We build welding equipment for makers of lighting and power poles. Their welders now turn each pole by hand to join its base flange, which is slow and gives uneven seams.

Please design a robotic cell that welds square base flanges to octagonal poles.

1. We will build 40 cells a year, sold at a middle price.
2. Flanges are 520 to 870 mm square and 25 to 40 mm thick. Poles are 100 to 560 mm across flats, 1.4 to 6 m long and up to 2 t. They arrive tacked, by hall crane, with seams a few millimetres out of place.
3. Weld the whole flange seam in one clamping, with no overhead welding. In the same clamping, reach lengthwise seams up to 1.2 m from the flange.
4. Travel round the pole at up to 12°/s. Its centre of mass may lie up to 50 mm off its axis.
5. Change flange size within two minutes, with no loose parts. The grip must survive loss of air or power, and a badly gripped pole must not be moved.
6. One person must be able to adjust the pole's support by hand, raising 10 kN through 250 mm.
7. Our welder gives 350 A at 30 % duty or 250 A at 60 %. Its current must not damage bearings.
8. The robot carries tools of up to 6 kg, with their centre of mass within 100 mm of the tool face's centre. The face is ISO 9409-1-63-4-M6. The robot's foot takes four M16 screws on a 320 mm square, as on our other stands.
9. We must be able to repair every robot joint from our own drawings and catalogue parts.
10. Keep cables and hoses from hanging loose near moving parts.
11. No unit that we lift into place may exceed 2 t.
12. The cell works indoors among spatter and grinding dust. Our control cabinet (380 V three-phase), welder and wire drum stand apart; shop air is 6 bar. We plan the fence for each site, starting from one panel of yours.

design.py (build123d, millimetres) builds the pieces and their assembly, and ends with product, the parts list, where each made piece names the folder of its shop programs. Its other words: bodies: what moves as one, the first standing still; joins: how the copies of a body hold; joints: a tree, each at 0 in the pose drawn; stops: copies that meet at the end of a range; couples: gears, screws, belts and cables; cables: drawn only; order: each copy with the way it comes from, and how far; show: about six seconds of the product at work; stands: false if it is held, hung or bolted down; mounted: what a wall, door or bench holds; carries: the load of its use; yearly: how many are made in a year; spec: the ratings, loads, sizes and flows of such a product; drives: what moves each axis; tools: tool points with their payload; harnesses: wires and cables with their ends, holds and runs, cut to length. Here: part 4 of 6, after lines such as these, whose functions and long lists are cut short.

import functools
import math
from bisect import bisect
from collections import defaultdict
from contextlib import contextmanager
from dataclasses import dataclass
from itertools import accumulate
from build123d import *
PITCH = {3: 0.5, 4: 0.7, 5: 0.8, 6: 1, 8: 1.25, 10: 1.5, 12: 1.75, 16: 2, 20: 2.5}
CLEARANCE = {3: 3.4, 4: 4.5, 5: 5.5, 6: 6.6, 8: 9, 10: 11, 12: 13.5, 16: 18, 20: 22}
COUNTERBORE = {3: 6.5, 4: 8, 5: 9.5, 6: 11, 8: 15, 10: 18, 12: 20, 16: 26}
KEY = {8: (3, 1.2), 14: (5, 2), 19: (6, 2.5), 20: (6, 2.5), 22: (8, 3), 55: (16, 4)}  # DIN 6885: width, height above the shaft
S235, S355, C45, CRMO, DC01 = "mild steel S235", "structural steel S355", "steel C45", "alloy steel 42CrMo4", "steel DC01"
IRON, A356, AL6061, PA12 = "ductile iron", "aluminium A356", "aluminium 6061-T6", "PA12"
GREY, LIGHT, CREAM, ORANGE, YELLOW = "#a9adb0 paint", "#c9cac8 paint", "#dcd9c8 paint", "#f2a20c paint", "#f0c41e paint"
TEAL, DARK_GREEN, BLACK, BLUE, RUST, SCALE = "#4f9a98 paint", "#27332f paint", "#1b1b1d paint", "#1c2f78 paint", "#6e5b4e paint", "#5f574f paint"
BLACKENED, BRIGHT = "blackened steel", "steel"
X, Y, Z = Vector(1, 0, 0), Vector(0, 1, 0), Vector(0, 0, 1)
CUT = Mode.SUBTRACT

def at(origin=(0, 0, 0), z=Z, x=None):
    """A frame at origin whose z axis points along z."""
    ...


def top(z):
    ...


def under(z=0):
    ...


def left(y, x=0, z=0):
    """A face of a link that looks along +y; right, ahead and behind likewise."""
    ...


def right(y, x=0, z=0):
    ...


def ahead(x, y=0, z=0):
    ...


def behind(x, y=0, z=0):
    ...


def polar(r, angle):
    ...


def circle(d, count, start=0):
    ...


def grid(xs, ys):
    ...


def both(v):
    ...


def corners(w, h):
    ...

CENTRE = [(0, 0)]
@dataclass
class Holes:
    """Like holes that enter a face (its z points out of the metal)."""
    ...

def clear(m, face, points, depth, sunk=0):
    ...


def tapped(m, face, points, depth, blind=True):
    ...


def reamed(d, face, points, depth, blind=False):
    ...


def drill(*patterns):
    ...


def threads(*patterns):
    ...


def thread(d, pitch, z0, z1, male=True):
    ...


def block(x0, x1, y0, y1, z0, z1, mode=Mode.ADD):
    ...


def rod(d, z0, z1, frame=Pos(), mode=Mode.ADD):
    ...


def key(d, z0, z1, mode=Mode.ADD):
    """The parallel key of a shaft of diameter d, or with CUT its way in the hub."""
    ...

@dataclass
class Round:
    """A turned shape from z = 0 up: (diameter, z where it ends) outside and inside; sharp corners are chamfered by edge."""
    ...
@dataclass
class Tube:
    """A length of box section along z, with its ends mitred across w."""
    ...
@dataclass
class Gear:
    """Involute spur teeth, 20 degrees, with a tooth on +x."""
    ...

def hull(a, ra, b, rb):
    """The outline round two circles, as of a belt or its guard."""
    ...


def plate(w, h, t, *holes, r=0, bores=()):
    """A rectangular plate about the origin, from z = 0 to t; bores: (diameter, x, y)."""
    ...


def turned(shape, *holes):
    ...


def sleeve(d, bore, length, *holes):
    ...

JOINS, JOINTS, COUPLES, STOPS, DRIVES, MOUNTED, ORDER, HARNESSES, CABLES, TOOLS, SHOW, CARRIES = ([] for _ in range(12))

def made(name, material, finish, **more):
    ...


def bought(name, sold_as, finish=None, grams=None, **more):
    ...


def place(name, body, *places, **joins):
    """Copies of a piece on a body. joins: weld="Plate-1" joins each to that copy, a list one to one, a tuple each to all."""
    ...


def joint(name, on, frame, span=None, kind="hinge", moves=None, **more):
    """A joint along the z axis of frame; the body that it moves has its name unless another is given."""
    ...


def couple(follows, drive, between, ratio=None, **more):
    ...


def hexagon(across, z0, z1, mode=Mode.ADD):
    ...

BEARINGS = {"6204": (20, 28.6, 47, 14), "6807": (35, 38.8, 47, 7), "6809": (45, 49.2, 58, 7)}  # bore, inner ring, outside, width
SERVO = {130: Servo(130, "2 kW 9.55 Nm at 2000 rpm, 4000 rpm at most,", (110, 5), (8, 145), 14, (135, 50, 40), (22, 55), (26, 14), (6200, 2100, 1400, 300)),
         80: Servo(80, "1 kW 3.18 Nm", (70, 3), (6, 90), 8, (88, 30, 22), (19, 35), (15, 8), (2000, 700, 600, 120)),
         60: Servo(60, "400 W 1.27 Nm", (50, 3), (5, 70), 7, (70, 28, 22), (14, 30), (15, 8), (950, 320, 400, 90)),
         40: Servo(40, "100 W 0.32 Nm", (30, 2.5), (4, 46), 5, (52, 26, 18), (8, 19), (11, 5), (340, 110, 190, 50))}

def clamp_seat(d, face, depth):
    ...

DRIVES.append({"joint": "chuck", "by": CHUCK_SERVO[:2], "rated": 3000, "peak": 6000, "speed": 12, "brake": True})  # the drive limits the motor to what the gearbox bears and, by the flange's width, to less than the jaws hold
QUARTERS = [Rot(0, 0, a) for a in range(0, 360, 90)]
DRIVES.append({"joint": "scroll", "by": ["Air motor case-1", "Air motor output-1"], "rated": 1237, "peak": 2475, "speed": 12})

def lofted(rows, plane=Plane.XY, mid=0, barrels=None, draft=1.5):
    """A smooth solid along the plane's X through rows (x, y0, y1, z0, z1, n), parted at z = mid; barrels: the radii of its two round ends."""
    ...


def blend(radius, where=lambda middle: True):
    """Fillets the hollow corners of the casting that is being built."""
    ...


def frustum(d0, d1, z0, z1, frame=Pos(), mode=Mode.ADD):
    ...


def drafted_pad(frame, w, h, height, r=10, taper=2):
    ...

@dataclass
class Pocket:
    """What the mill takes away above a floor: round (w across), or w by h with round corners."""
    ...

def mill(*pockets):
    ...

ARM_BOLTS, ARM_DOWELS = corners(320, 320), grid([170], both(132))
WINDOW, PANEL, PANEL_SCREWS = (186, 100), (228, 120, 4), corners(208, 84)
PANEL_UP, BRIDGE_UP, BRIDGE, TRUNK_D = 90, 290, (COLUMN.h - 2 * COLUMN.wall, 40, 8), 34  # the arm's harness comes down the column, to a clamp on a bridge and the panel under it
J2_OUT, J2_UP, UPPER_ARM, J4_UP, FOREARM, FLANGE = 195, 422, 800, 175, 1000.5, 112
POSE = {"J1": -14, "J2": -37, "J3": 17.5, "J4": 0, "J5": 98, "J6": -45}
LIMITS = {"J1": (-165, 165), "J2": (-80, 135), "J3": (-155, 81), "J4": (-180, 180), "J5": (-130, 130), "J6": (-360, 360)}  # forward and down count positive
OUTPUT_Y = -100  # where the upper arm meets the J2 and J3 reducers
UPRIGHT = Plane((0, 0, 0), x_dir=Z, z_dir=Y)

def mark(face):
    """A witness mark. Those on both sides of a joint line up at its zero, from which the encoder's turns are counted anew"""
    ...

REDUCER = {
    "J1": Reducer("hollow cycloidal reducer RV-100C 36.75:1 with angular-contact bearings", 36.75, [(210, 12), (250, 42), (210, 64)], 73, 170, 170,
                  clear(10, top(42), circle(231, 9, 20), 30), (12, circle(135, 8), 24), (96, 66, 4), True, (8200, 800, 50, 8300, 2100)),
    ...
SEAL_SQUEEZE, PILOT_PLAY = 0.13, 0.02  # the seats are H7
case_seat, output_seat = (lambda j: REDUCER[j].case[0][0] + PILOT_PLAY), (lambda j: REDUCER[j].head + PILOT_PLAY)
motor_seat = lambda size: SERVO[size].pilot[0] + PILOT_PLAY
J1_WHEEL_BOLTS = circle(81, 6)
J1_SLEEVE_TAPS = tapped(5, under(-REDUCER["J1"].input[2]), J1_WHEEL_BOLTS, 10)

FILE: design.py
def reducer(axis, where, case_body, output_body, input_body, turn=0):
    """A reducer whose output stands turned by so many degrees against its case."""
    unit, names = REDUCER[axis], []
    parts = (("case", case_body, BRIGHT if axis == "J6" else BLACKENED, [unit.case_bolts]), ("bearing", case_body, BRIGHT, []), ("seal", case_body, "black rubber", []),
             ("output", output_body, BRIGHT, [unit.output_taps]), ("input", input_body, BRIGHT, [J1_SLEEVE_TAPS] * (axis == "J1")))
    for (part, body, finish, taps), grams in zip(parts, unit.grams):
        bought(f"{axis} reducer {part}", unit.sold_as, finish, grams, threads=threads(*taps), **({"material": "rubber"} if part == "seal" else {}))
        names += place(f"{axis} reducer {part}", body, where * Rot(0, 0, turn * (part == "output")))
    return names


MOTORS = {}


def axis(name, on, moves, frame, first, motor, rated, peak, speed):
    MOTORS[name] = motor
    joint(name, on, frame, [round(end - POSE[name], 1) for end in LIMITS[name]], moves=moves)
    couple(first, name, [f"{name} reducer input-1", f"{name} reducer output-1"], -REDUCER[name].ratio, unit=True)
    DRIVES.append({"joint": name, "by": motor[:2], "rated": rated, "peak": peak, "speed": speed, "brake": True})


# ---------------------------------------------------------------- base
FOOT_W, FOOT_T, NOSE_X, NOSE_W, NOSE_H, DRUM_H, CEILING, J1_SEAT = 370, 22, -270, 250, 138, 165, 143, 161
STOCK = 3
J1_TUBE, J1_TUBE_Z, TUBE_SEAL = (60, 54, 150), 150, (72, 8)
STOP_R, STOP_POST_H = 162, 53  # a screw head under the turret meets the post at 168 degrees each way
NOSE_Z = 68  # the middle of the hand hole through which the harness is led into J1
BASE_POCKETS = {"foot": [Pocket(under() * Pos(-45, 0), 6, 480, 400)],
                "top": [Pocket(top(DRUM_H), 6, 400), Pocket(top(J1_SEAT), 6, output_seat("J1")), Pocket(top(CEILING - 1), J1_SEAT - CEILING + 1, TUBE_SEAL[0])],
                "nose": [Pocket(behind(NOSE_X, 0, NOSE_Z), 10, 280, 160), Pocket(behind(NOSE_X + 20, 0, NOSE_Z), 20, *WINDOW)]}
BASE_BOLTS = clear(16, top(FOOT_T), ARM_BOLTS, FOOT_T, 2)
J1_OUTPUT_BOLTS = REDUCER["J1"].output_holes(under(CEILING), J1_SEAT - CEILING, 2)
BASE_HOLES = [BASE_BOLTS, J1_OUTPUT_BOLTS, reamed(12, top(FOOT_T), ARM_DOWELS, FOOT_T), tapped(10, top(FOOT_T), corners(256, 340), FOOT_T + STOCK, False),
              tapped(5, behind(NOSE_X, 0, NOSE_Z), PANEL_SCREWS, 18, False), tapped(16, top(DRUM_H), [(-STOP_R, 0)], 37, False), mark(Pos(135, 0, CEILING + 12))]


@functools.cache
def base_core():
    with BuildPart() as part:
        frustum(338, 296, -STOCK, CEILING)
        fillet(part.edges().sort_by(Axis.Z)[-1], 8)
        drafted_pad(Pos(-168, 0, -STOCK), 180, NOSE_W - 18, NOSE_H - 9 + STOCK, 12, 1.5)
        frustum(334, 338, -40, -STOCK)
        drafted_pad(Pos(-168, 0) * under(-STOCK), 180, NOSE_W - 18, 40 - STOCK, 12)
    return part.part


@functools.cache
def base_outside():
    with BuildPart() as part:
        frustum(356, 312, -STOCK, CEILING + 12)
        fillet(part.edges().sort_by(Axis.Z)[-1], 12)
        drafted_pad(top(-STOCK), FOOT_W, FOOT_W, FOOT_T + STOCK, 25)
        drafted_pad(Pos(NOSE_X + 94, 0, -STOCK), 200, NOSE_W, NOSE_H + STOCK, 14, 1.5)
        frustum(216, 206, CEILING, DRUM_H + STOCK)
        blend(5)
        frustum(52, 48, NOSE_H - 5, DRUM_H + STOCK, Pos(-STOP_R, 0))
    return part.part


def machined(casting, pockets, holes, core):
    with BuildPart() as part:
        add(casting)
        add(core, mode=CUT)
        for side in pockets.values():
            mill(*side)
        drill(*holes)
    return part.part


@made("Arm base", IRON, BLACK)
def make_arm_base():
    return machined(base_outside(), BASE_POCKETS, BASE_HOLES, base_core())


STOP_POST = Round([(40, STOP_POST_H)], [(CLEARANCE[16], STOP_POST_H - 17), (COUNTERBORE[16], STOP_POST_H)], 1)


@made("Stop post", C45, BLACKENED)
def make_stop_post():
    return turned(STOP_POST)


# ---------------------------------------------------------------- turret
J1_WHEEL, J1_PINION = Gear(2, 78, 0.06), Gear(2, 24, 0.06)
J1_MOTOR_Y, J1_MOTOR_Z = J1_WHEEL.pitch_r + J1_PINION.pitch_r, 290
J1_TOP = J1_SEAT + REDUCER["J1"].length
TURRET_SEAT, TURRET_D, EAR_D, MAST_Z, MAST_Y = J1_TOP - 12, 284, 212, 535, 10
J2_IN = OUTPUT_Y + REDUCER["J2"].length
J2_SEAT, J2_MOTOR_Y = J2_IN - 14, 6
MAST_SCREWS = corners(88, 56)
J1_REDUCER = at((0, 0, J1_TOP), -Z, Y)
TURRET_POCKETS = {"foot": [Pocket(under(TURRET_SEAT), 6, 310), Pocket(under(J1_TOP + 2), 14, case_seat("J1")), Pocket(Pos(STOP_R, 0) * under(TURRET_SEAT), 6, 64)],
                  "top": [Pocket(Pos(-8, 62, J1_MOTOR_Z), 8, 152, 240), Pocket(Pos(J2_OUT, MAST_Y, MAST_Z), 6, 140, 96),
                          Pocket(Pos(0, J1_MOTOR_Y, J1_MOTOR_Z - 6), 6, motor_seat(130)), Pocket(Pos(0, J1_MOTOR_Y, 268), 16, 56), Pocket(top(254), 36, J1_TUBE[0] + 0.2)],
                  "right": [Pocket(right(J2_SEAT, J2_OUT, J2_UP), 40, 216), Pocket(right(J2_IN + 2, J2_OUT, J2_UP), 16, case_seat("J2")),
                            Pocket(right(J2_MOTOR_Y + 4, J2_OUT, J2_UP), 28, motor_seat(130))],  # the motor's register is cut through in line with the reducer's seat
                  "left": [Pocket(left(J2_MOTOR_Y, J2_OUT, J2_UP), 50, 184)]}
GREASE_PORTS = tapped(10, top(274), grid(both(35), [-72]), 17, False)
J2_GREASE_IN = tapped(10, left(J2_MOTOR_Y, J2_OUT, J2_UP), [(73, 0)], 24, False)
STOP_TAP = tapped(16, under(TURRET_SEAT), [(STOP_R, 0)], 34, False)
TURRET_MARKS = [mark(ahead(STOP_R + 20, 0, 236)), mark(ahead(J2_OUT + EAR_D / 2 - 1, -25, J2_UP))]
TURRET_HOLES = [tapped(10, J1_REDUCER * top(12), REDUCER["J1"].case_bolts.points, 18), SERVO[130].seat(Pos(0, J1_MOTOR_Y, J1_MOTOR_Z), 18),
                tapped(8, right(J2_SEAT, J2_OUT, J2_UP), REDUCER["J2"].case_bolts.points, 18), SERVO[130].seat(left(J2_MOTOR_Y, J2_OUT, J2_UP), 24, False),
                tapped(6, Pos(J2_OUT, MAST_Y, MAST_Z), MAST_SCREWS, 11), GREASE_PORTS, J2_GREASE_IN, STOP_TAP, *TURRET_MARKS]
TURRET_NECK = [(240, 30, 112, -76, 60, 3), (268, 58, 146, -66, 50, 3), (295, 78, 186, -48, 40, 3.5), (330, 88, 240, -32, 36, 4), (385, 100, 280, -30, 34, 4)]


@functools.cache
def turret_outside():
    with BuildPart() as part:
        with BuildSketch(Plane.XZ) as half:
            Polygon((0, TURRET_SEAT - 5), (TURRET_D / 2, TURRET_SEAT - 5), (TURRET_D / 2 - 3, 258), (20, 286), (0, 286), align=None)
            fillet(half.vertices().sort_by(Axis.X)[-2], 14)
        revolve(axis=Axis.Z)
        add(lofted(TURRET_NECK, UPRIGHT))
        for face, pad, ear in ((left, 172, 48), (right, 46, STOCK - J2_SEAT)):
            drafted_pad(face(0, 0, 273), 146, 46, pad, taper=1.2)
            drafted_pad(face(0, STOP_R - 10, TURRET_SEAT + 14.5), 60, 37, 20, 4)
            frustum(EAR_D, EAR_D - 4, 0, ear, face(0, J2_OUT, J2_UP))
        for face, pad in ((left, 47), (right, 28)):
            drafted_pad(face(0, J2_OUT, MAST_Z - 22), 116, 50, pad, 6)
        frustum(178, 181, J2_MOTOR_Y + STOCK, 50, left(0, J2_OUT, J2_UP), CUT)
        frustum(150, 153, STOCK - J2_IN - 2, 40, right(0, J2_OUT, J2_UP), CUT)
    return part.part


@functools.cache
def turret_core():
    with BuildPart() as part:
        rod(200, 185, J1_TOP - 1)
        rod(172, 185, 257)
        rod(52, 185, 330)
        rod(60, J1_TOP - 4, 272, Pos(0, J1_MOTOR_Y))
    return part.part


@made("Turret", IRON, YELLOW)
def make_turret():
    return machined(turret_outside(), TURRET_POCKETS, TURRET_HOLES, turret_core())


J1_WHEEL_BLANK = Round([(J1_WHEEL.tip_d, 16)], [(REDUCER["J1"].input[0], 2), (REDUCER["J1"].input[1], 16)])
J1_WHEEL_HOLES = clear(5, top(16), J1_WHEEL_BOLTS, 14, 6)
J1_PINION_BLANK = Round([(J1_PINION.tip_d, 18), (40, 34)], [(SERVO[130].shaft[0], 34)])
J1_PINION_SET = tapped(6, behind(-20, 0, 26), CENTRE, 11, False)


@made("J1 wheel", CRMO, BRIGHT)
def make_j1_wheel():
    with BuildPart() as part:
        revolve(J1_WHEEL_BLANK.sketch(), Axis.Z)
        extrude(J1_WHEEL.sketch(), J1_WHEEL_BLANK.length, mode=Mode.INTERSECT)
        drill(J1_WHEEL_HOLES)
    return part.part


@made("J1 pinion", CRMO, BRIGHT)
def make_j1_pinion():
    with BuildPart() as part:
        revolve(J1_PINION_BLANK.sketch(), Axis.Z)
        extrude(J1_PINION.sketch(), J1_PINION_BLANK.length, mode=Mode.INTERSECT)
        key(SERVO[130].shaft[0], 0, J1_PINION_BLANK.length, CUT)
        drill(J1_PINION_SET)
    return part.part


J1_TUBE_SHAPE, BOOT_STRETCH = Round([J1_TUBE[::2]], [J1_TUBE[1:]], 1), 3
J1_WAY = 50  # the narrowest bore; the harness fills 46 % of it


@made("J1 cable tube", C45, BRIGHT)
def make_j1_cable_tube():  # hardened and ground where the seal runs
    return turned(J1_TUBE_SHAPE)


@bought("Tube boot", "conical rubber cable boot 60 to 50 mm with brush seal", "black rubber", 25, material="rubber")
def make_tube_boot():  # its inner lip keeps the cables off the tube's rim; the bristles in its mouth, which keep spatter out, are left off
    d = J1_TUBE[0] - BOOT_STRETCH
    with BuildPart() as part:
        for wall, mode in ((9, Mode.ADD), (0, CUT)):
            rod(d + wall, 0, 10, mode=mode)
            frustum(d + wall, J1_WAY + wall, 10, 45, mode=mode)
        rod(J1_TUBE[0], 10, 14)
        rod(J1_WAY, 10, 14, mode=CUT)
    return part.part


@bought("Tube grommet", "push-in rubber end grommet for a 54 mm bore", "black rubber", 10, material="rubber")
def make_tube_grommet():
    return turned(Round([(J1_TUBE[0], 5), (J1_TUBE[1] + 0.3, 17)], [(J1_WAY, 17)], 0.8))


@bought("J1 tube seal", "shaft seal DIN 3760 60x72x8 NBR", "black rubber", 20, material="rubber")
def make_j1_tube_seal():  # keeps the gears' grease out of the base
    d, width = TUBE_SEAL
    return sleeve(d + 0.3, J1_TUBE[0] - SEAL_SQUEEZE * (d - J1_TUBE[0]), width)


MAST_LEAN, MAST_FOOT_T, CLAMP_LUG, CLAMP_LUG_AT = 47, 8, (68, 70, 8), (-166, -58)
MAST = Tube(50, 40, 2, 360, (-MAST_LEAN, 0))
MAST_HOLES = clear(6, top(MAST_FOOT_T), MAST_SCREWS, MAST_FOOT_T)
CLAMP_LUG_HOLES = clamp_seat(TRUNK_D, top(CLAMP_LUG[2]), CLAMP_LUG[2])


@made("Mast foot", S235, BLACK)
def make_mast_foot():
    with BuildPart() as part:
        with BuildSketch() as shape:
            Polygon((56, -37), (56, 37), (-56, 37), (-166, -24), (-166, -92), (-140, -92), (-70, -37), align=None)
            fillet(shape.vertices(), 4)
        extrude(amount=MAST_FOOT_T)
        drill(MAST_HOLES)
    return part.part


@made("Clamp lug", S235, BLACK)
def make_clamp_lug():
    return plate(*CLAMP_LUG, CLAMP_LUG_HOLES)


@made("Mast", S235, BLACK)
def make_mast():
    return MAST.make()


# ---------------------------------------------------------------- upper arm
ARM_MID, ARM_INNER, ARM_OUTER, HUB_FLOOR = -130, OUTPUT_Y + 5, -164, -119
UPPER_ROWS = [(-100, -100, 100, -161, -98, 5), (70, -120, 70, -163, -98, 5), (190, -146, -2, -168, -98, 4.5), (320, -170, -46, -170, -98, 4.5),
              (450, -160, -50, -168, -98, 4.5), (590, -118, -16, -165, -98, 4.5), (715, -76, 30, -162, -98, 4.5), (866, -66, 66, -160, -98, 5)]
UPPER_ROOM = [(20, -36, 24, -152, -123, 3), (90, -100, 24, -153, -121, 3), (190, -138, -12, -160, -106, 4), (320, -162, -54, -162, -106, 4),
              (450, -152, -58, -160, -106, 4), (590, -110, -24, -157, -106, 4), (715, -62, 12, -151, -121, 3), (785, -26, 18, -150, -123, 3)]
HUBS = {"J2": (0, 160, 124), "J3": (UPPER_ARM, 122, 92)}  # place along the arm, boss, opening
HUB_BOLTS = {j: REDUCER[j].output_holes(right(HUB_FLOOR, 0, z), OUTPUT_Y - HUB_FLOOR, 3) for j, (z, _, _) in HUBS.items()}
CAP_SCREWS = {j: circle((boss + opening) / 2 - 1, 4, 45) for j, (_, boss, opening) in HUBS.items()}
ARM_CLAMP, LOOP_D = (-108, 360), 28
ARM_CLAMP_FACE = left(ARM_INNER, *ARM_CLAMP) * Rot(0, 0, -15)  # it leads the J3 loop away behind the arm, clear of the feeder
UPPER_POCKETS = {"left": [p for j, (z, boss, _) in HUBS.items() for p in (Pocket(left(ARM_INNER, 0, z), 5, boss + 10), Pocket(left(OUTPUT_Y, 0, z), 5, output_seat(j)))]
                 + [Pocket(left(ARM_INNER, *ARM_CLAMP), 5, 80)],
                 "right": [Pocket(right(ARM_OUTER, 0, z), 5, boss + 4) for z, boss, _ in HUBS.values()]}
GREASE_OUTLETS = tapped(10, right(HUB_FLOOR), grid([0], (0, UPPER_ARM)), 14, False)  # old grease leaves J2 and J3 here, under the caps
UPPER_MARKS = [mark(ahead(UPPER_ROWS[0][2], ARM_MID)), mark(behind(UPPER_ROWS[-1][1], ARM_MID, UPPER_ARM))]
UPPER_HOLES = [*HUB_BOLTS.values(), *[tapped(4, right(ARM_OUTER, 0, HUBS[j][0]), CAP_SCREWS[j], 7) for j in HUBS], clamp_seat(LOOP_D, ARM_CLAMP_FACE, 13), GREASE_OUTLETS, *UPPER_MARKS]


@functools.cache
def upper_arm_outside():
    with BuildPart() as part:
        add(lofted(UPPER_ROWS, UPRIGHT, ARM_MID, (100, 66)))
        for z, boss, _ in HUBS.values():
            frustum(boss + 2, boss - 1, 0, ARM_INNER + STOCK - ARM_MID, left(ARM_MID, 0, z))
            frustum(boss + 2, boss - 1, 0, ARM_MID + STOCK - ARM_OUTER, right(ARM_MID, 0, z))
            frustum(44, 48, -5, 10, left(OUTPUT_Y, 0, z), CUT)
        frustum(72, 66, 0, ARM_INNER + STOCK - ARM_MID, left(ARM_MID, *ARM_CLAMP))
        blend(2.5, lambda middle: middle.Y > ARM_MID)
    return part.part


@functools.cache
def upper_arm_core():
    with BuildPart() as part:
        add(lofted(UPPER_ROOM, UPRIGHT, ARM_MID - 5))
        for z, _, opening in HUBS.values():
            frustum(opening, opening - 4, 0, 90, right(HUB_FLOOR, 0, z))
    return part.part


@made("Upper arm", IRON, YELLOW)
def make_upper_arm():
    return machined(upper_arm_outside(), UPPER_POCKETS, UPPER_HOLES, upper_arm_core())


CAP_T = 2
CAP_HOLES = {j: clear(4, top(CAP_T), CAP_SCREWS[j], CAP_T) for j in HUBS}


def hub_cap(j):
    return turned(Round([(HUBS[j][1] - 2, CAP_T)], edge=0), CAP_HOLES[j])


@made("J2 hub cap", DC01, YELLOW)
def make_j2_hub_cap():
    return hub_cap("J2")


@made("J3 hub cap", DC01, YELLOW)
def make_j3_hub_cap():
    return hub_cap("J3")


# ---------------------------------------------------------------- elbow
J3_IN = OUTPUT_Y + REDUCER["J3"].length
J3_SEAT, J3_MOTOR_Y, J3_CAP_Y, J3_BARREL = J3_IN - 12, -21, 45, 168
J4_BACK, J4_FRONT, J4_IN, J4_BARREL, SHELF_Z = 90, 192, 134, 184, 88
J4_OUT = J4_IN + REDUCER["J4"].length
J4_MOTOR = polar(133.2, -31.5)  # from the J4 axis
NECK = Plane((0, 0, 0), x_dir=(polar(1, 51)[0], 0, polar(1, 51)[1]), z_dir=Y)
NECK_ROWS = [(0, 0, 76, -42, 42, 4), (60, 8, 80, -43, 43, 4), (120, 13, 81, -46, 46, 4), (175, 14, 80, -52, 52, 4), (218, 10, 50, -48, 48, 3)]
NECK_ROOM = [(20, 16, 54, -14, 24, 3), (70, 19, 68, -17, 28, 3), (115, 22, 70, -34, 34, 3), (150, 22, 58, -34, 34, 3), (195, 16, 34, -24, 24, 3)]
HATCH_AT = NECK.location * at((122, 78, 0), Y)
HATCH_SIZE, ELBOW_HATCH_SCREWS = (104, 44), grid(both(42), [0])
J3_CAP_SCREWS, SHELF_SCREWS = circle(148, 4, 45), corners(56, 40)
J4_PLATE_SCREWS, J4_COVER_SCREWS = [polar(81, a) for a in (5, 90, 180)], [polar(81, a) for a in (50, 130, 220)]
ELBOW_POCKETS = {"right": [Pocket(right(J3_SEAT), 6, 176), Pocket(right(J3_IN + 2), 14, case_seat("J3")), Pocket(right(J3_MOTOR_Y + 4), 16, motor_seat(80))],
                 "left": [Pocket(left(J3_CAP_Y), 6, 176), Pocket(left(J3_MOTOR_Y), 6, 116)],
                 "top": [Pocket(top(SHELF_Z), 6, 100, 90)],
                 "back": [Pocket(behind(J4_BACK, 0, J4_UP + 16), 8, 230, 188, 26), Pocket(behind(J4_IN + 20, 0, J4_UP), J4_IN + 20 - J4_BACK, 143)],
                 "front": [Pocket(ahead(J4_FRONT, 0, J4_UP), 8, 170), Pocket(ahead(J4_IN + 14, 0, J4_UP), J4_FRONT - J4_IN - 14, case_seat("J4"))],
                 "hatch": [Pocket(HATCH_AT, 8, HATCH_SIZE[0] + 2, HATCH_SIZE[1] + 2, 16), Pocket(HATCH_AT * top(-26), 26, 56, 28, 12)]}
J3_GREASE_IN, FRONT_PLUG = tapped(10, left(J3_MOTOR_Y), [(50, 0)], 12, False), tapped(8, ahead(J4_FRONT, 0, J4_UP), [polar(68, -50)], 10)
ELBOW_HOLES = [tapped(6, right(J3_SEAT), REDUCER["J3"].case_bolts.points, 13), SERVO[80].seat(left(J3_MOTOR_Y), 12, False), tapped(4, left(J3_CAP_Y), J3_CAP_SCREWS, 9),
               tapped(6, top(SHELF_Z), SHELF_SCREWS, 14), tapped(5, at((J4_BACK, 0, J4_UP), -X), [(u, -v) for u, v in J4_PLATE_SCREWS + J4_COVER_SCREWS], 14),
               tapped(5, behind(J4_IN + 20, 0, J4_UP), REDUCER["J4"].case_bolts.points, 14), tapped(4, HATCH_AT, ELBOW_HATCH_SCREWS, 13),
               J3_GREASE_IN, FRONT_PLUG, mark(behind(2 - J3_BARREL / 2, -35)), mark(ahead(J4_FRONT, 0, J4_UP + 68))]


@functools.cache
def elbow_outside():
    r = J4_BARREL / 2
    with BuildPart() as part:
        with BuildSketch(Plane.XY.offset(J4_UP)) as half:
            Polygon((J4_BACK - 9, 0), (J4_BACK - 2.5, r - 1), (150, r), (J4_FRONT - 2, r - 9), (J4_FRONT + 4, r - 26), (J4_FRONT + 4, 0), align=None)
            fillet(half.vertices().sort_by(Axis.Y)[-1], 120)
            fillet(half.vertices().sort_by(Axis.X)[-3], 14)
        revolve(axis=Axis((0, 0, J4_UP), X))
        for face, reach in ((left, J3_CAP_Y), (right, -J3_SEAT)):
            frustum(J3_BARREL, J3_BARREL - 5, 0, reach + STOCK, face(0))
            drafted_pad(face(0, 0, SHELF_Z - 17), 84, 40, 34, 6)
        add(lofted(NECK_ROWS, NECK))
    return part.part


@functools.cache
def elbow_core():
    with BuildPart() as part:
        frustum(134, 128, J3_MOTOR_Y + STOCK, 90, left(0))
        rod(136, 60, J4_IN + 17, ahead(0, 0, J4_UP))
        rod(112, 60, 230, ahead(0, 0, J4_UP))
        add(lofted(NECK_ROOM, NECK))
    return part.part


@made("Elbow housing", A356, YELLOW)
def make_elbow_housing():
    return machined(elbow_outside(), ELBOW_POCKETS, ELBOW_HOLES, elbow_core())


SHELL = 2.5
J3_CAP_HOLES = clear(4, top(14), J3_CAP_SCREWS, 14, 9)


@made("J3 motor cap", PA12, YELLOW)
def make_j3_motor_cap():
    with BuildPart() as part:
        with BuildSketch(Plane.XZ):
            with BuildLine():
                FilletPolyline((81, 0), (80, 10), (60, 17), (50, 80), (0, 80), radius=9)
                Polyline((0, 80), (0, 77))
                FilletPolyline((0, 77), (47, 77), (57, 13), (66, 8), (66, 0), radius=6)
                Line((66, 0), (81, 0))
            make_face()
        revolve(axis=Axis.Z)
        mill(Pocket(behind(-38, 0, 52), 30, 28, 48, 12))  # window for the motor's plugs
        drill(J3_CAP_HOLES)
    return part.part


ELBOW_HATCH_HOLES = clear(4, top(14), ELBOW_HATCH_SCREWS, 14, 10)


@made("Elbow hatch", PA12, "black plastic")
def make_elbow_hatch():
    with BuildPart() as part:
        drafted_pad(top(0), *HATCH_SIZE, 14, 15, 6)
        fillet(part.edges().group_by(Axis.Z)[-1], 4)
        mill(Pocket(top(0), 11, 68, 34))
        drill(ELBOW_HATCH_HOLES)
    return part.part


J4_PLATE_T, J4_COVER_H = 8, 26
J4_BELL = (47, 4)  # diameter and height of the cover's bell mouth, which takes the side load of the leads before they enter the tube
J4_PLATE_HOLES = Holes(under(), [(u, -v) for u, v in J4_PLATE_SCREWS], 7, J4_PLATE_T, screw=5)  # the plate shifts 1 each way to tension the belt
J4_MOTOR_PLATE_HOLES = [J4_PLATE_HOLES, Holes(top(J4_PLATE_T), J4_COVER_SCREWS, J4_PLATE_HOLES.d, J4_PLATE_T), SERVO[60].seat(Pos(*J4_MOTOR, J4_PLATE_T), J4_PLATE_T, False)]
J4_COVER_HOLES = clear(5, under(), [(u, -v) for u, v in J4_COVER_SCREWS], J4_COVER_H, J4_COVER_H - 6)


def j4_outline(inset=0):
    with BuildSketch() as shape:
        add(hull((0, 0), J4_BARREL / 2 - 1 - inset, J4_MOTOR, 44 - inset))
        with Locations((56 + inset, inset - 76)):
            Rectangle(200, 100, align=Align.MAX, mode=CUT)
    return shape.sketch


@made("J4 motor plate", AL6061, YELLOW)
def make_j4_motor_plate():
    with BuildPart() as part:
        with BuildSketch():
            add(j4_outline())
            Circle(38, mode=CUT)
            with Locations(J4_MOTOR):
                Circle(SERVO[60].pilot[0] / 2 + 0.2, mode=CUT)
        extrude(amount=J4_PLATE_T)
        drill(*J4_MOTOR_PLATE_HOLES)
    return part.part


@made("J4 belt cover", PA12, YELLOW)
def make_j4_belt_cover():
    with BuildPart() as room:
        extrude(top(SHELL) * j4_outline(SHELL), J4_COVER_H)
        fillet(room.edges().group_by(Axis.Z)[0], 8)
        for x, y in J4_COVER_SCREWS:
            rod(18, 0, 2 * J4_COVER_H, Pos(x, y), CUT)
    with BuildPart() as part:
        extrude(j4_outline(), J4_COVER_H)
        fillet(part.edges().group_by(Axis.Z)[0], 10)
        add(room.part, mode=CUT)
        rod(J4_BELL[0], -J4_BELL[1], 0)
        rod(J4_TUBE[1], -J4_BELL[1], SHELL, mode=CUT)
        fillet(part.edges().group_by(Axis.Z)[0].sort_by(SortBy.RADIUS)[0], 5)
        drill(J4_COVER_HOLES)
    return part.part


BELT_PITCH, BELT_W, BELT_T, GROOVE_W, GROOVE_DEPTH = 5, 9, 1.6, 3.2, 2.2  # HTD 5M
J4_TEETH, J4_MOTOR_TEETH, J5_TEETH, PULLEY_W = 40, 25, 20, 13
J4_MOTOR_PULLEY, J5_PULLEY = (J4_MOTOR_TEETH, SERVO[60].shaft[0]), (J5_TEETH, SERVO[40].shaft[0])


def pulley_d(teeth):
    return round(teeth * BELT_PITCH / math.pi - 1.14, 1)


def pulley_grooves(teeth, z0, z1):
    with BuildSketch(Plane.XY.offset(z0)) as grooves:
        with PolarLocations(pulley_d(teeth) / 2, teeth):
            SlotOverall(2 * GROOVE_DEPTH, GROOVE_W)
    extrude(grooves.sketch, z1 - z0, mode=CUT)


def pulley_set(teeth, bore):
    """The thread for a set screw over the key."""
    root = pulley_d(teeth) / 2 - GROOVE_DEPTH
    return tapped(4, ahead(root, 0, PULLEY_W / 2), CENTRE, root - bore / 2 - KEY[bore][1], False)


def stock_pulley(teeth, bore):
    d = pulley_d(teeth)
    with BuildPart() as part:
        revolve(Round([(d + 5, 1.5), (d, PULLEY_W - 1.5), (d + 5, PULLEY_W)], [(bore + 0.03, PULLEY_W)], 0).sketch(), Axis.Z)
        pulley_grooves(teeth, 1.5, PULLEY_W - 1.5)
        key(bore, 0, PULLEY_W, CUT)
        rod(4, bore / 2, d, ahead(0, 0, PULLEY_W / 2), CUT)
    return part.part


def belt(teeth_a, b, teeth_b):
    with BuildPart() as part:  # its teeth are left off
        for thick, mode in ((BELT_T, Mode.ADD), (0.02, CUT)):
            extrude(hull((0, 0), pulley_d(teeth_a) / 2 + thick, b, pulley_d(teeth_b) / 2 + thick), BELT_W, Z, mode=mode)
    return part.part


J4_PULLEY_X = 62
J4_PULLEY = Round([(pulley_d(J4_TEETH), PULLEY_W), (66, 70)], [(46.98, BEARINGS["6807"][3]), (44, 52), (REDUCER["J4"].input[0], 70)])  # seat of a 6807
J4_PULLEY_SETS = [tapped(5, turn * ahead(33, 0, 62), CENTRE, 12, False) for turn in QUARTERS[:2]]
J4_TUBE, J4_TUBE_LIP = (34.99, 33, 148), 2


@made("J4 pulley", AL6061, "aluminium")
def make_j4_pulley():
    with BuildPart() as part:
        revolve(J4_PULLEY.sketch(), Axis.Z)
        pulley_grooves(J4_TEETH, 0, PULLEY_W - 1)
        drill(*J4_PULLEY_SETS)
    return part.part


@bought("J4 motor pulley", "flanged timing pulley HTD 5M 25 teeth, keyed bore 14", "aluminium", 40, threads=threads(pulley_set(*J4_MOTOR_PULLEY)))
def make_j4_motor_pulley():
    return stock_pulley(*J4_MOTOR_PULLEY)


@bought("J4 belt", "toothed belt HTD 430-5M-9", "black rubber", 15)
def make_j4_belt():
    return belt(J4_TEETH, J4_MOTOR, J4_MOTOR_TEETH)


# ---------------------------------------------------------------- forearm
FORE_BACK, FORE_FRONT, PAD_Y = J4_OUT + 14, 865, -57
FORE_ROWS = [(FORE_BACK - 4, -47, 47, -47, 47, 2), (400, -47, 47, -47, 47, 2), (570, -46, 46, -46, 46, 2), (640, -62, 52, -48, 48, 4), (700, -62, 58, -49, 49, 5),
             (810, -62, 58, -49, 49, 5), (FORE_FRONT + 4, -62, 54, -45, 45, 5)]
FORE_LIP = [(x, -62.5, 58, -50, 50, 5) for x in (FORE_FRONT - 24, FORE_FRONT + 4)]  # the flange that the wrist is bolted to
FORE_ROOM = [(170, -24, 24, -24, 24, 2), (234, -24, 24, -24, 24, 2), (280, -41, 41, -41, 41, 2), (570, -40, 40, -40, 40, 2), (640, -45, 45, -42, 42, 3), (700, -45, 52, -43, 43, 4),
             (805, -45, 52, -43, 43, 4.5), (848, -30, 34, -31, 31, 3.5), (905, -30, 34, -31, 31, 3.5)]
J5_MOTOR, J5_PLATE_Z = (FOREARM - 224.6, -13), -6  # along the forearm and below its axis, so that the torch cable passes over the motor
FORE_BOLTS, WRIST_BOLTS = circle(72, 6), grid((-36, 28), both(34)) + [(43, 0)]
RING_DOWELS, WRIST_DOWELS = reamed(6, behind(FORE_BACK), circle(72, 2, 90), 10, True), reamed(6, ahead(FORE_FRONT), [(-40, 0), (43, 16)], 10, True)
J5_PLATE, J5_PLATE_SCREWS = (92, 60, 4), grid(both(38), both(16))
SIDE_COVER_X, COVER_Y = 625, PAD_Y - 24
SIDE_COVER_SCREWS, SIDE_COVER_BOSS = [(645, 0), *grid([845], both(34))], 9  # the bosses stand 3 mm off the belt
PLUG_COVER, PLUG_COVER_AT, PLUG_COVER_SCREWS = (150, 64, 2), at((680, 0, -51), -Z), corners(130, 44)  # over the plugs of J5 and J6
FORE_POCKETS = {"right": [Pocket(right(PAD_Y, 735), 8, 300, 110), Pocket(right(PAD_Y + 18, *J5_MOTOR), 18, 58, 44, 6)],
                "under": [Pocket(PLUG_COVER_AT, STOCK + 1, PLUG_COVER[0] + 10, PLUG_COVER[1] + 10), Pocket(PLUG_COVER_AT * Pos(5, 0, -18), 18, 100, 48)]}
FORE_HOLES = [tapped(6, behind(FORE_BACK), FORE_BOLTS, 14), RING_DOWELS, tapped(5, ahead(FORE_FRONT), WRIST_BOLTS, 12), WRIST_DOWELS,
              tapped(4, right(PAD_Y, J5_MOTOR[0], J5_PLATE_Z), J5_PLATE_SCREWS, 16, False), tapped(4, right(PAD_Y), SIDE_COVER_SCREWS, 8.5), tapped(4, PLUG_COVER_AT, PLUG_COVER_SCREWS, 20, False)]
FORE_RING = Round([(126, 16)], [(REDUCER["J4"].head, 2), (J4_TUBE[0] + 0.05, 16 - J4_TUBE_LIP), (J4_TUBE[1], 16)])
FORE_RING_HOLES = [REDUCER["J4"].output_holes(top(16), 14, 6), clear(6, under(2), FORE_BOLTS, 14, 6.5), reamed(6, top(16), RING_DOWELS.points, 14), mark(left(63, 0, 8))]

PLUG_COVER_HOLES = clear(4, top(PLUG_COVER[2]), PLUG_COVER_SCREWS, PLUG_COVER[2])


@made("Plug cover", DC01, YELLOW)
def make_plug_cover():
    return plate(*PLUG_COVER, PLUG_COVER_HOLES, r=10)


@functools.cache
def forearm_outside():
    with BuildPart() as part:
        add(lofted(FORE_ROWS))
        add(lofted(FORE_LIP))
        drafted_pad(PLUG_COVER_AT * top(-25), PLUG_COVER[0] + 4, PLUG_COVER[1] + 4, 25 + STOCK, 12)
    return part.part


@functools.cache
def forearm_core():
    return lofted(FORE_ROOM)


@made("Forearm", A356, YELLOW)
def make_forearm():
    with BuildPart() as part:
        add(machined(forearm_outside(), FORE_POCKETS, FORE_HOLES, forearm_core()))
        block(FORE_BACK, FORE_FRONT, -100, 100, -100, 100, Mode.INTERSECT)
    return part.part


@made("Forearm ring", C45, BLACKENED)
def make_forearm_ring():
    return turned(FORE_RING, *FORE_RING_HOLES)


@made("J4 cable tube", S355, BRIGHT)
def make_j4_cable_tube():  # seated in the forearm's ring and borne in the pulley, so it keeps its 0.5 mm from the wave generator
    return sleeve(*J4_TUBE)


J5_PLATE_HOLES = clear(4, top(J5_PLATE[2]), J5_PLATE_SCREWS, J5_PLATE[2])
J5_PLATE_TAPS = SERVO[40].seat(Pos(0, J5_MOTOR[1] - J5_PLATE_Z) * under(), J5_PLATE[2], False)


@made("J5 motor plate", S235, "zinc steel")
def make_j5_motor_plate():
    with BuildPart() as part:
        with BuildSketch():
            RectangleRounded(*J5_PLATE[:2], 5)
            with Locations((0, J5_MOTOR[1] - J5_PLATE_Z)):
                Circle(SERVO[40].pilot[0] / 2 + 0.2, mode=CUT)
            with Locations(*J5_PLATE_SCREWS):
                SlotOverall(7, CLEARANCE[4], mode=CUT)  # to tension the belt
        extrude(amount=J5_PLATE[2])
        drill(J5_PLATE_TAPS)
    return part.part


@bought("J5 pulley", "flanged timing pulley HTD 5M 20 teeth, keyed bore 8", "aluminium", 25, threads=threads(pulley_set(*J5_PULLEY)))
def make_j5_pulley():
    return stock_pulley(*J5_PULLEY)


@bought("J5 belt", "toothed belt HTD 550-5M-9", "black rubber", 20)
def make_j5_belt():
    return belt(J5_TEETH, (J5_MOTOR[0] - FOREARM, J5_MOTOR[1]), J5_TEETH)


def belt_cover(outline, height, holes, boss, keep):
    """A tray over the J5 belt, open where the forearm meets the wrist."""
    with BuildPart() as room:
        extrude(outline(SHELL), height - SHELL, Z)
        fillet(room.edges().group_by(Axis.Z)[-1], 5)
        for x, y in holes.points:
            rod(boss, 0, height, Pos(x, y), CUT)
    with BuildPart() as part:
        extrude(outline(0), height, Z)
        fillet(part.edges().group_by(Axis.Z)[-1], 7)
        add(room.part, mode=CUT)
        split(bisect_by=Plane.YZ, keep=keep)
        drill(holes)
    return part.part


SIDE_COVER_HOLES = clear(4, top(PAD_Y - COVER_Y), [(x - FORE_FRONT, z) for x, z in SIDE_COVER_SCREWS], PAD_Y - COVER_Y, 1)


@made("Forearm cover", PA12, YELLOW)
def make_forearm_cover():
    def outline(inset):
        with BuildSketch() as shape:
            RectangleRounded(2 * (FORE_FRONT - SIDE_COVER_X - inset), 80 - 2 * inset, 24 - inset)
        return shape.sketch

    return belt_cover(outline, PAD_Y - COVER_Y, SIDE_COVER_HOLES, SIDE_COVER_BOSS, Keep.BOTTOM)


# ---------------------------------------------------------------- wrist; the cheek and its cover are drawn from the forearm's front face
CHEEK_L, CHEEK_R, CHEEK_OUT, CHEEK_IN, ROOT_SIDE, ROOT_T, ROOT_H, ROOT_CORNER = FOREARM - FORE_FRONT, 38, -61, -46, 52, 14, 84, 20
J5_IN = CHEEK_OUT + 5
J5_OUT = J5_IN + REDUCER["J5"].length
WRIST_COVER_SCREWS, WRIST_COVER_BOSS = grid([24], both(32)) + grid([96], both(29)), 12
ROOT_HOLES = clear(5, ahead(ROOT_T), WRIST_BOLTS, ROOT_T)
J5_CASE_HOLES = clear(3, right(CHEEK_OUT, CHEEK_L), REDUCER["J5"].case_bolts.points, J5_IN - CHEEK_OUT)
WRIST_CLAMP, TRACKER_CLAMP = at((42, CHEEK_IN, -12), Y, Z), at((62, CHEEK_IN, 12), Y, Z)
CLAMP_TAPS = [clamp_seat(d, face, CHEEK_IN - CHEEK_OUT) for d, face in ((6, WRIST_CLAMP), (5, TRACKER_CLAMP))]
CHEEK_HOLES = [ROOT_HOLES, J5_CASE_HOLES, Holes(right(CHEEK_OUT, CHEEK_L), CENTRE, 16, 5), tapped(4, right(CHEEK_OUT), WRIST_COVER_SCREWS, 9),
               reamed(6, ahead(ROOT_T), WRIST_DOWELS.points, ROOT_T), mark(ahead(CHEEK_L + CHEEK_R, CHEEK_IN - 7))]
CHEEK_POCKETS = {"left": [Pocket(left(J5_IN, CHEEK_L), CHEEK_IN - J5_IN, 62)], "back": [Pocket(behind(ROOT_T + 0.5, 2), ROOT_T + 0.5, 60, 60, 18)]}


def cheek_outline(inset=0):
    return hull((-10, 0), ROOT_H / 2 - inset, (CHEEK_L, 0), CHEEK_R - inset)


@made("Wrist cheek", AL6061, BLACK)
def make_wrist_cheek():
    with BuildPart() as part:
        extrude(right(CHEEK_OUT) * cheek_outline(), ROOT_SIDE - CHEEK_OUT, Y)
        with BuildSketch(Plane.YZ):
            with Locations((CHEEK_OUT, 0)):
                RectangleRounded(2 * (ROOT_SIDE - CHEEK_OUT), ROOT_H + 1, ROOT_CORNER)
        extrude(amount=2 * CHEEK_L, mode=Mode.INTERSECT)
        block(ROOT_T, 200, CHEEK_IN, 60, -50, 50, CUT)
        mill(*CHEEK_POCKETS["left"], *CHEEK_POCKETS["back"])
        drill(*CHEEK_HOLES, *CLAMP_TAPS)
    return part.part


WRIST_COVER_HOLES = clear(4, top(CHEEK_OUT - COVER_Y), WRIST_COVER_SCREWS, CHEEK_OUT - COVER_Y, 7)


@made("Wrist cover", PA12, "black plastic")
def make_wrist_cover():
    return belt_cover(cheek_outline, CHEEK_OUT - COVER_Y, WRIST_COVER_HOLES, WRIST_COVER_BOSS, Keep.TOP)


J6_D, J6_BORE, J6_BACK, J6_WALL, J6_SPIGOT = 90, 76, 34, 44, 46
J6_BEARING = J6_SPIGOT - BEARINGS["6809"][3]
BRAKE_L, ENCODER_L, STATOR_L = 10, 5, 15
ENCODER_X, STATOR_X = J6_SPIGOT + BRAKE_L, J6_SPIGOT + BRAKE_L + ENCODER_L + 1
J6_IN = FLANGE - 9 - REDUCER["J6"].length
J6_TUBE, BELL_D, BELL_L = (38, 35, 68), 48, 5  # the tube ends 1 mm below the tool face's centring bore
WEB_Y = (J5_OUT - 2, J5_OUT + 10)
J6_SCREWS, BRAKE_SCREWS, J6_LEADS = REDUCER["J6"].case_bolts.points, [polar(33, a) for a in (60, 120, 240, 300)], (35, 0)
J6_BACK_HOLES = clear(3, at((J6_BACK, 0, 0), -X), J6_SCREWS, J6_WALL - J6_BACK)
J5_OUTPUT_HOLES = REDUCER["J5"].output_holes(left(WEB_Y[1]), 10, 4.5)
WRIST_BODY_HOLES = [J6_BACK_HOLES, J5_OUTPUT_HOLES, tapped(10, behind(J6_BACK, *J6_LEADS), CENTRE, 8), tapped(3, ahead(J6_SPIGOT), BRAKE_SCREWS, J6_SPIGOT - J6_BACK, False)]
EYE_AT, EYE_UP = Rot(45, 0, 0) * left(J6_D / 2, (J6_BACK + J6_WALL) / 2), 8
EYE_TAP = tapped(4, EYE_AT, CENTRE, 7)
WRIST_BODY_POCKETS = {"right": [Pocket(right(J5_OUT), 2, REDUCER["J5"].head)],
                      "front": [Pocket(ahead(J6_BEARING), 7, 57.98), Pocket(ahead(J6_BACK - 0.5), 6, J6_TUBE[0] + 0.2), Pocket(ahead(J6_BEARING - 1), 1, 54)]}  # seat of a 6809


@made("Wrist body", AL6061, BLACK)
def make_wrist_body():
    with BuildPart() as part:
        rod(J6_D, J6_BACK, J6_WALL, ahead(0))
        rod(J6_BORE - PILOT_PLAY, J6_WALL, J6_SPIGOT, ahead(0))
        rod(52, *WEB_Y, left(0))
        block(0, J6_BACK, *WEB_Y, -26, 26)
        mill(*WRIST_BODY_POCKETS["right"], *WRIST_BODY_POCKETS["front"])
        drill(*WRIST_BODY_HOLES, EYE_TAP)
    return part.part


@bought("Cable eye", "screw-in cable clip M4 for 5 mm cable", "zinc steel", 5, threads=thread(4, PITCH[4], 0, -6))
def make_cable_eye():
    with BuildPart() as part:
        rod(4, -6, 0)
        rod(7, 0, 5)
        for d, mode in ((10, Mode.ADD), (5.2, CUT)):
            rod(d, -4, 4, ahead(0, 0, EYE_UP), mode)
    return part.part


@bought("Wrist gland", "cable gland M10x1.5 for 4 to 6.5 mm", "black plastic", 2, threads=thread(10, PITCH[10], 0, -8))
def make_wrist_gland():
    with BuildPart() as part:
        rod(10, -8, 0)
        hexagon(13, 0, 12)
        rod(6.2, -8, 12, mode=CUT)
    return part.part


J6_HOUSING = Round([(J6_D, J6_IN + 2 - J6_WALL)], [(J6_BORE, STATOR_X + STATOR_L - J6_WALL), (70, J6_IN - 0.5 - J6_WALL), (J6_BORE, J6_IN + 2 - J6_WALL)], 0.3)
J6_HOUSING_HOLES = [tapped(3, under(), J6_SCREWS, 12), tapped(3, top(J6_HOUSING.length), J6_SCREWS, 12), mark(behind(-J6_D / 2, 0, J6_HOUSING.length / 2))]
HUB_SEAT, HUB_FLAT, ROTOR_SEAT, J6_HUB_D, J6_COLLAR = 50, 24, 48, 56, 2  # the hubs of brake and encoder sit on a flat, between the shaft's collar and the rotor
J6_SHAFT = Round([(45.01, 7), (49, 8), (53, 7 + J6_COLLAR), (HUB_SEAT, STATOR_X - J6_BEARING), (ROTOR_SEAT, 40)], [(REDUCER["J6"].input[1], 31), (REDUCER["J6"].input[0] - 0.04, 40)], 0.3)
TOOL_FLANGE = Round([(80, 11)], [(output_seat("J6"), 2), (40, 11)], 0.3)  # ISO 9409-1-63-4-M6
TOOL_SCREWS, TOOL_DOWEL = circle(63, 4, 45), circle(63, 1)
TOOL_FLANGE_HOLES = [REDUCER["J6"].output_holes(top(11), 9, 3.5), tapped(6, top(11), TOOL_SCREWS, 9, False), reamed(6, top(11), TOOL_DOWEL, 9), mark(behind(-40, 0, 6))]
J6_MOTOR, J6_BRAKE, J6_ENCODER = "frameless servo motor 76 mm, 220 V 100 W 0.25 Nm", "hollow spring-applied brake 24 V 0.3 Nm", "hollow-shaft absolute encoder 17 bit, 5 V"
BRAKE_HOLES, ENCODER_HOLES = clear(3, top(BRAKE_L), BRAKE_SCREWS, BRAKE_L), clear(3, top(ENCODER_L), BRAKE_SCREWS, ENCODER_L, 3)


@made("J6 housing", AL6061, "aluminium")
def make_j6_housing():
    return turned(J6_HOUSING, *J6_HOUSING_HOLES)


@made("J6 shaft", C45, BRIGHT)
def make_j6_shaft():
    with BuildPart() as part:
        add(turned(J6_SHAFT))
        block(HUB_FLAT, HUB_SEAT, *both(HUB_SEAT), J6_SHAFT.outer[2][1], J6_SHAFT.outer[3][1], CUT)
    return part.part


def notched_ring(holes):
    """The standing part of brake or encoder, with a way for the leads."""
    with BuildPart() as part:
        add(sleeve(J6_BORE - 0.6, J6_HUB_D + 0.6, holes.depth, holes))
        block(J6_LEADS[0] - 4.5, J6_BORE, -6, 6, 0, holes.depth, CUT)
    return part.part


def flatted_hub(length):
    with BuildPart() as part:
        add(sleeve(J6_HUB_D, HUB_SEAT + 0.03, length))
        block(HUB_FLAT + 0.02, HUB_SEAT / 2 + 1, -8, 8, 0, length)
    return part.part


@bought("J6 encoder", J6_ENCODER, "aluminium", 20)
def make_j6_encoder():
    return notched_ring(ENCODER_HOLES)


@bought("J6 encoder hub", J6_ENCODER, BRIGHT, 20)
def make_j6_encoder_hub():
    return flatted_hub(STATOR_X - ENCODER_X)


@bought("J6 brake", J6_BRAKE, BRIGHT, 130)
def make_j6_brake():
    return notched_ring(BRAKE_HOLES)


@bought("J6 brake hub", J6_BRAKE, BRIGHT, 30)
def make_j6_brake_hub():
    return flatted_hub(BRAKE_L - J6_COLLAR)


@bought("J6 stator", J6_MOTOR, "copper", 200)
def make_j6_stator():
    return sleeve(J6_BORE - 0.06, 56, STATOR_L)


@bought("J6 rotor", J6_MOTOR, BRIGHT, 60)
def make_j6_rotor():
    return sleeve(55, ROTOR_SEAT + 0.06, STATOR_L)


SWIVEL_PIN = 4


@made("J6 cable tube", PA12, "black plastic")
def make_j6_cable_tube():  # stands still inside J6: the torch cable bends over its bell, and its slots hold the torch's swivel
    d, bore, length = J6_TUBE
    with BuildPart() as part:
        revolve(Round([(BELL_D, BELL_L), (d, BELL_L + length)], [(bore, BELL_L + length)], 0).sketch(), Axis.Z)
        fillet(part.edges().group_by(Axis.Z)[0].sort_by(SortBy.RADIUS)[0], 6)
        block(-BELL_D, WEB_Y[1] + 0.3, -BELL_D, BELL_D, 0, BELL_L, CUT)
        block(-d, d, *both(SWIVEL_PIN / 2 + 0.2), BELL_L + length - 8, BELL_L + length, CUT)
    return part.part


@made("Tool flange", C45, BRIGHT)
def make_tool_flange():
    return turned(TOOL_FLANGE, *TOOL_FLANGE_HOLES)


# ---------------------------------------------------------------- torch, seam tracker and wire feeder
MOUNT_T, MOUNT_D, MOUNT_REACH = 20, 80, 50
TORCH_SCREWS, TRACKER_SCREWS = circle(62, 4, 22.5), grid(both(16), [0])
MOUNT_BOLTS = clear(6, top(MOUNT_T), TOOL_SCREWS, MOUNT_T, 7.5)
MOUNT_WAY = Pocket(top(-0.2), MOUNT_T + 0.2, TOOL_FLANGE.inner[1][0])
MOUNT_HOLES = [MOUNT_BOLTS, reamed(6, top(MOUNT_T), TOOL_DOWEL, MOUNT_T), tapped(5, top(MOUNT_T), TORCH_SCREWS, 12), tapped(5, behind(-MOUNT_REACH, 0, MOUNT_T / 2), TRACKER_SCREWS, 12)]
TORCH_HOLES = clear(5, top(6), TORCH_SCREWS, 6)
NECK_L, NECK_BEND, NECK_SETBACK, NOZZLE_L = 460, 28, 18, 122
TORCH_TIP = top(NECK_L) * Rot(NECK_BEND, 0, 0)
TRACKER_H, TRACKER_T, TRACKER_ENDS, TRACKER_PLUG = 70, 36, (-38, 66), (50, 14, 18)
TRACKER_HOLES = clear(5, top(TRACKER_T), TRACKER_SCREWS, TRACKER_T, 5)
TORCH = "robot MIG torch 350 A with endless swivel on a 38 mm shank, collision mount, long neck and gas nozzle"


@made("Torch mount", AL6061, "aluminium")
def make_torch_mount():
    with BuildPart() as part:
        with BuildSketch():
            Circle(MOUNT_D / 2)
            Rectangle(MOUNT_REACH, MOUNT_D, align=(Align.MAX, Align.CENTER))
        extrude(amount=MOUNT_T)
        fillet(part.edges().filter_by(Axis.Z).group_by(Axis.X)[0], 10)
        mill(MOUNT_WAY)
        drill(*MOUNT_HOLES)
    return part.part


@bought("Torch body", TORCH, "black plastic", 1100)
def make_torch_body():
    with BuildPart() as part:
        with BuildLine(mode=Mode.PRIVATE) as neck:
            straight = Line((0, 100), (0, NECK_L - NECK_SETBACK))
            bend = JernArc(straight @ 1, (0, 1), NECK_SETBACK / math.tan(math.radians(NECK_BEND / 2)), NECK_BEND)
            PolarLine(bend @ 1, 34 - NECK_SETBACK, 90 + NECK_BEND)
        with BuildSketch(Plane.XY.offset(100)):
            Circle(8)
        sweep(path=Plane.YZ * neck.wire())
        revolve(Round([(74, 6), (50, 66), (44, 80), (38, 94), (32, 108), (26, 126)], edge=2).sketch(), Axis.Z)
        rod(24.1, 0, 20, mode=CUT)
        rod(32.1, 19.9, 30.1, mode=CUT)
        drill(TORCH_HOLES)
    return part.part


SWIVEL_L = 38  # through the tool face's bore to the cable tube


@bought("Torch swivel", TORCH, "black plastic", 190)
def make_torch_swivel():  # passes current, gas and wire to the turning torch, so J6 does not twist the cable
    with BuildPart() as part:
        rod(J6_TUBE[1] - 0.4, -SWIVEL_L, -0.1)
        rod(24, -1, 20)
        rod(32, 20, 30)
        rod(SWIVEL_PIN, *both(J6_TUBE[0] / 2), ahead(0, 0, 4 - SWIVEL_L))
    return part.part


@bought("Torch nozzle", TORCH, "brass", 120)
def make_torch_nozzle():
    with BuildPart() as part:
        rod(18, 34.02, NOZZLE_L - 25)
        frustum(18, 13, NOZZLE_L - 25, NOZZLE_L)
        rod(11, NOZZLE_L - 20, NOZZLE_L, mode=CUT)
        rod(6, NOZZLE_L - 20, NOZZLE_L + 2)
    return part.part


@bought("Seam tracker", "laser seam tracker 650 nm, 24 V 10 W", "#2a5590 paint", 520)
def make_seam_tracker():
    near, far = TRACKER_ENDS
    with BuildPart() as part:
        with BuildSketch() as side:
            Polygon((near, -7), (25, -7), (37, 20), (far, 20), (far, TRACKER_H), (near, TRACKER_H), align=None)
            fillet(side.vertices(), 4)
        extrude(amount=TRACKER_T)
        chamfer(part.edges().group_by(Axis.Z)[-1], 2)
        rod(11, 0, 7, at(TRACKER_PLUG, Y))
        drill(TRACKER_HOLES)
    return part.part
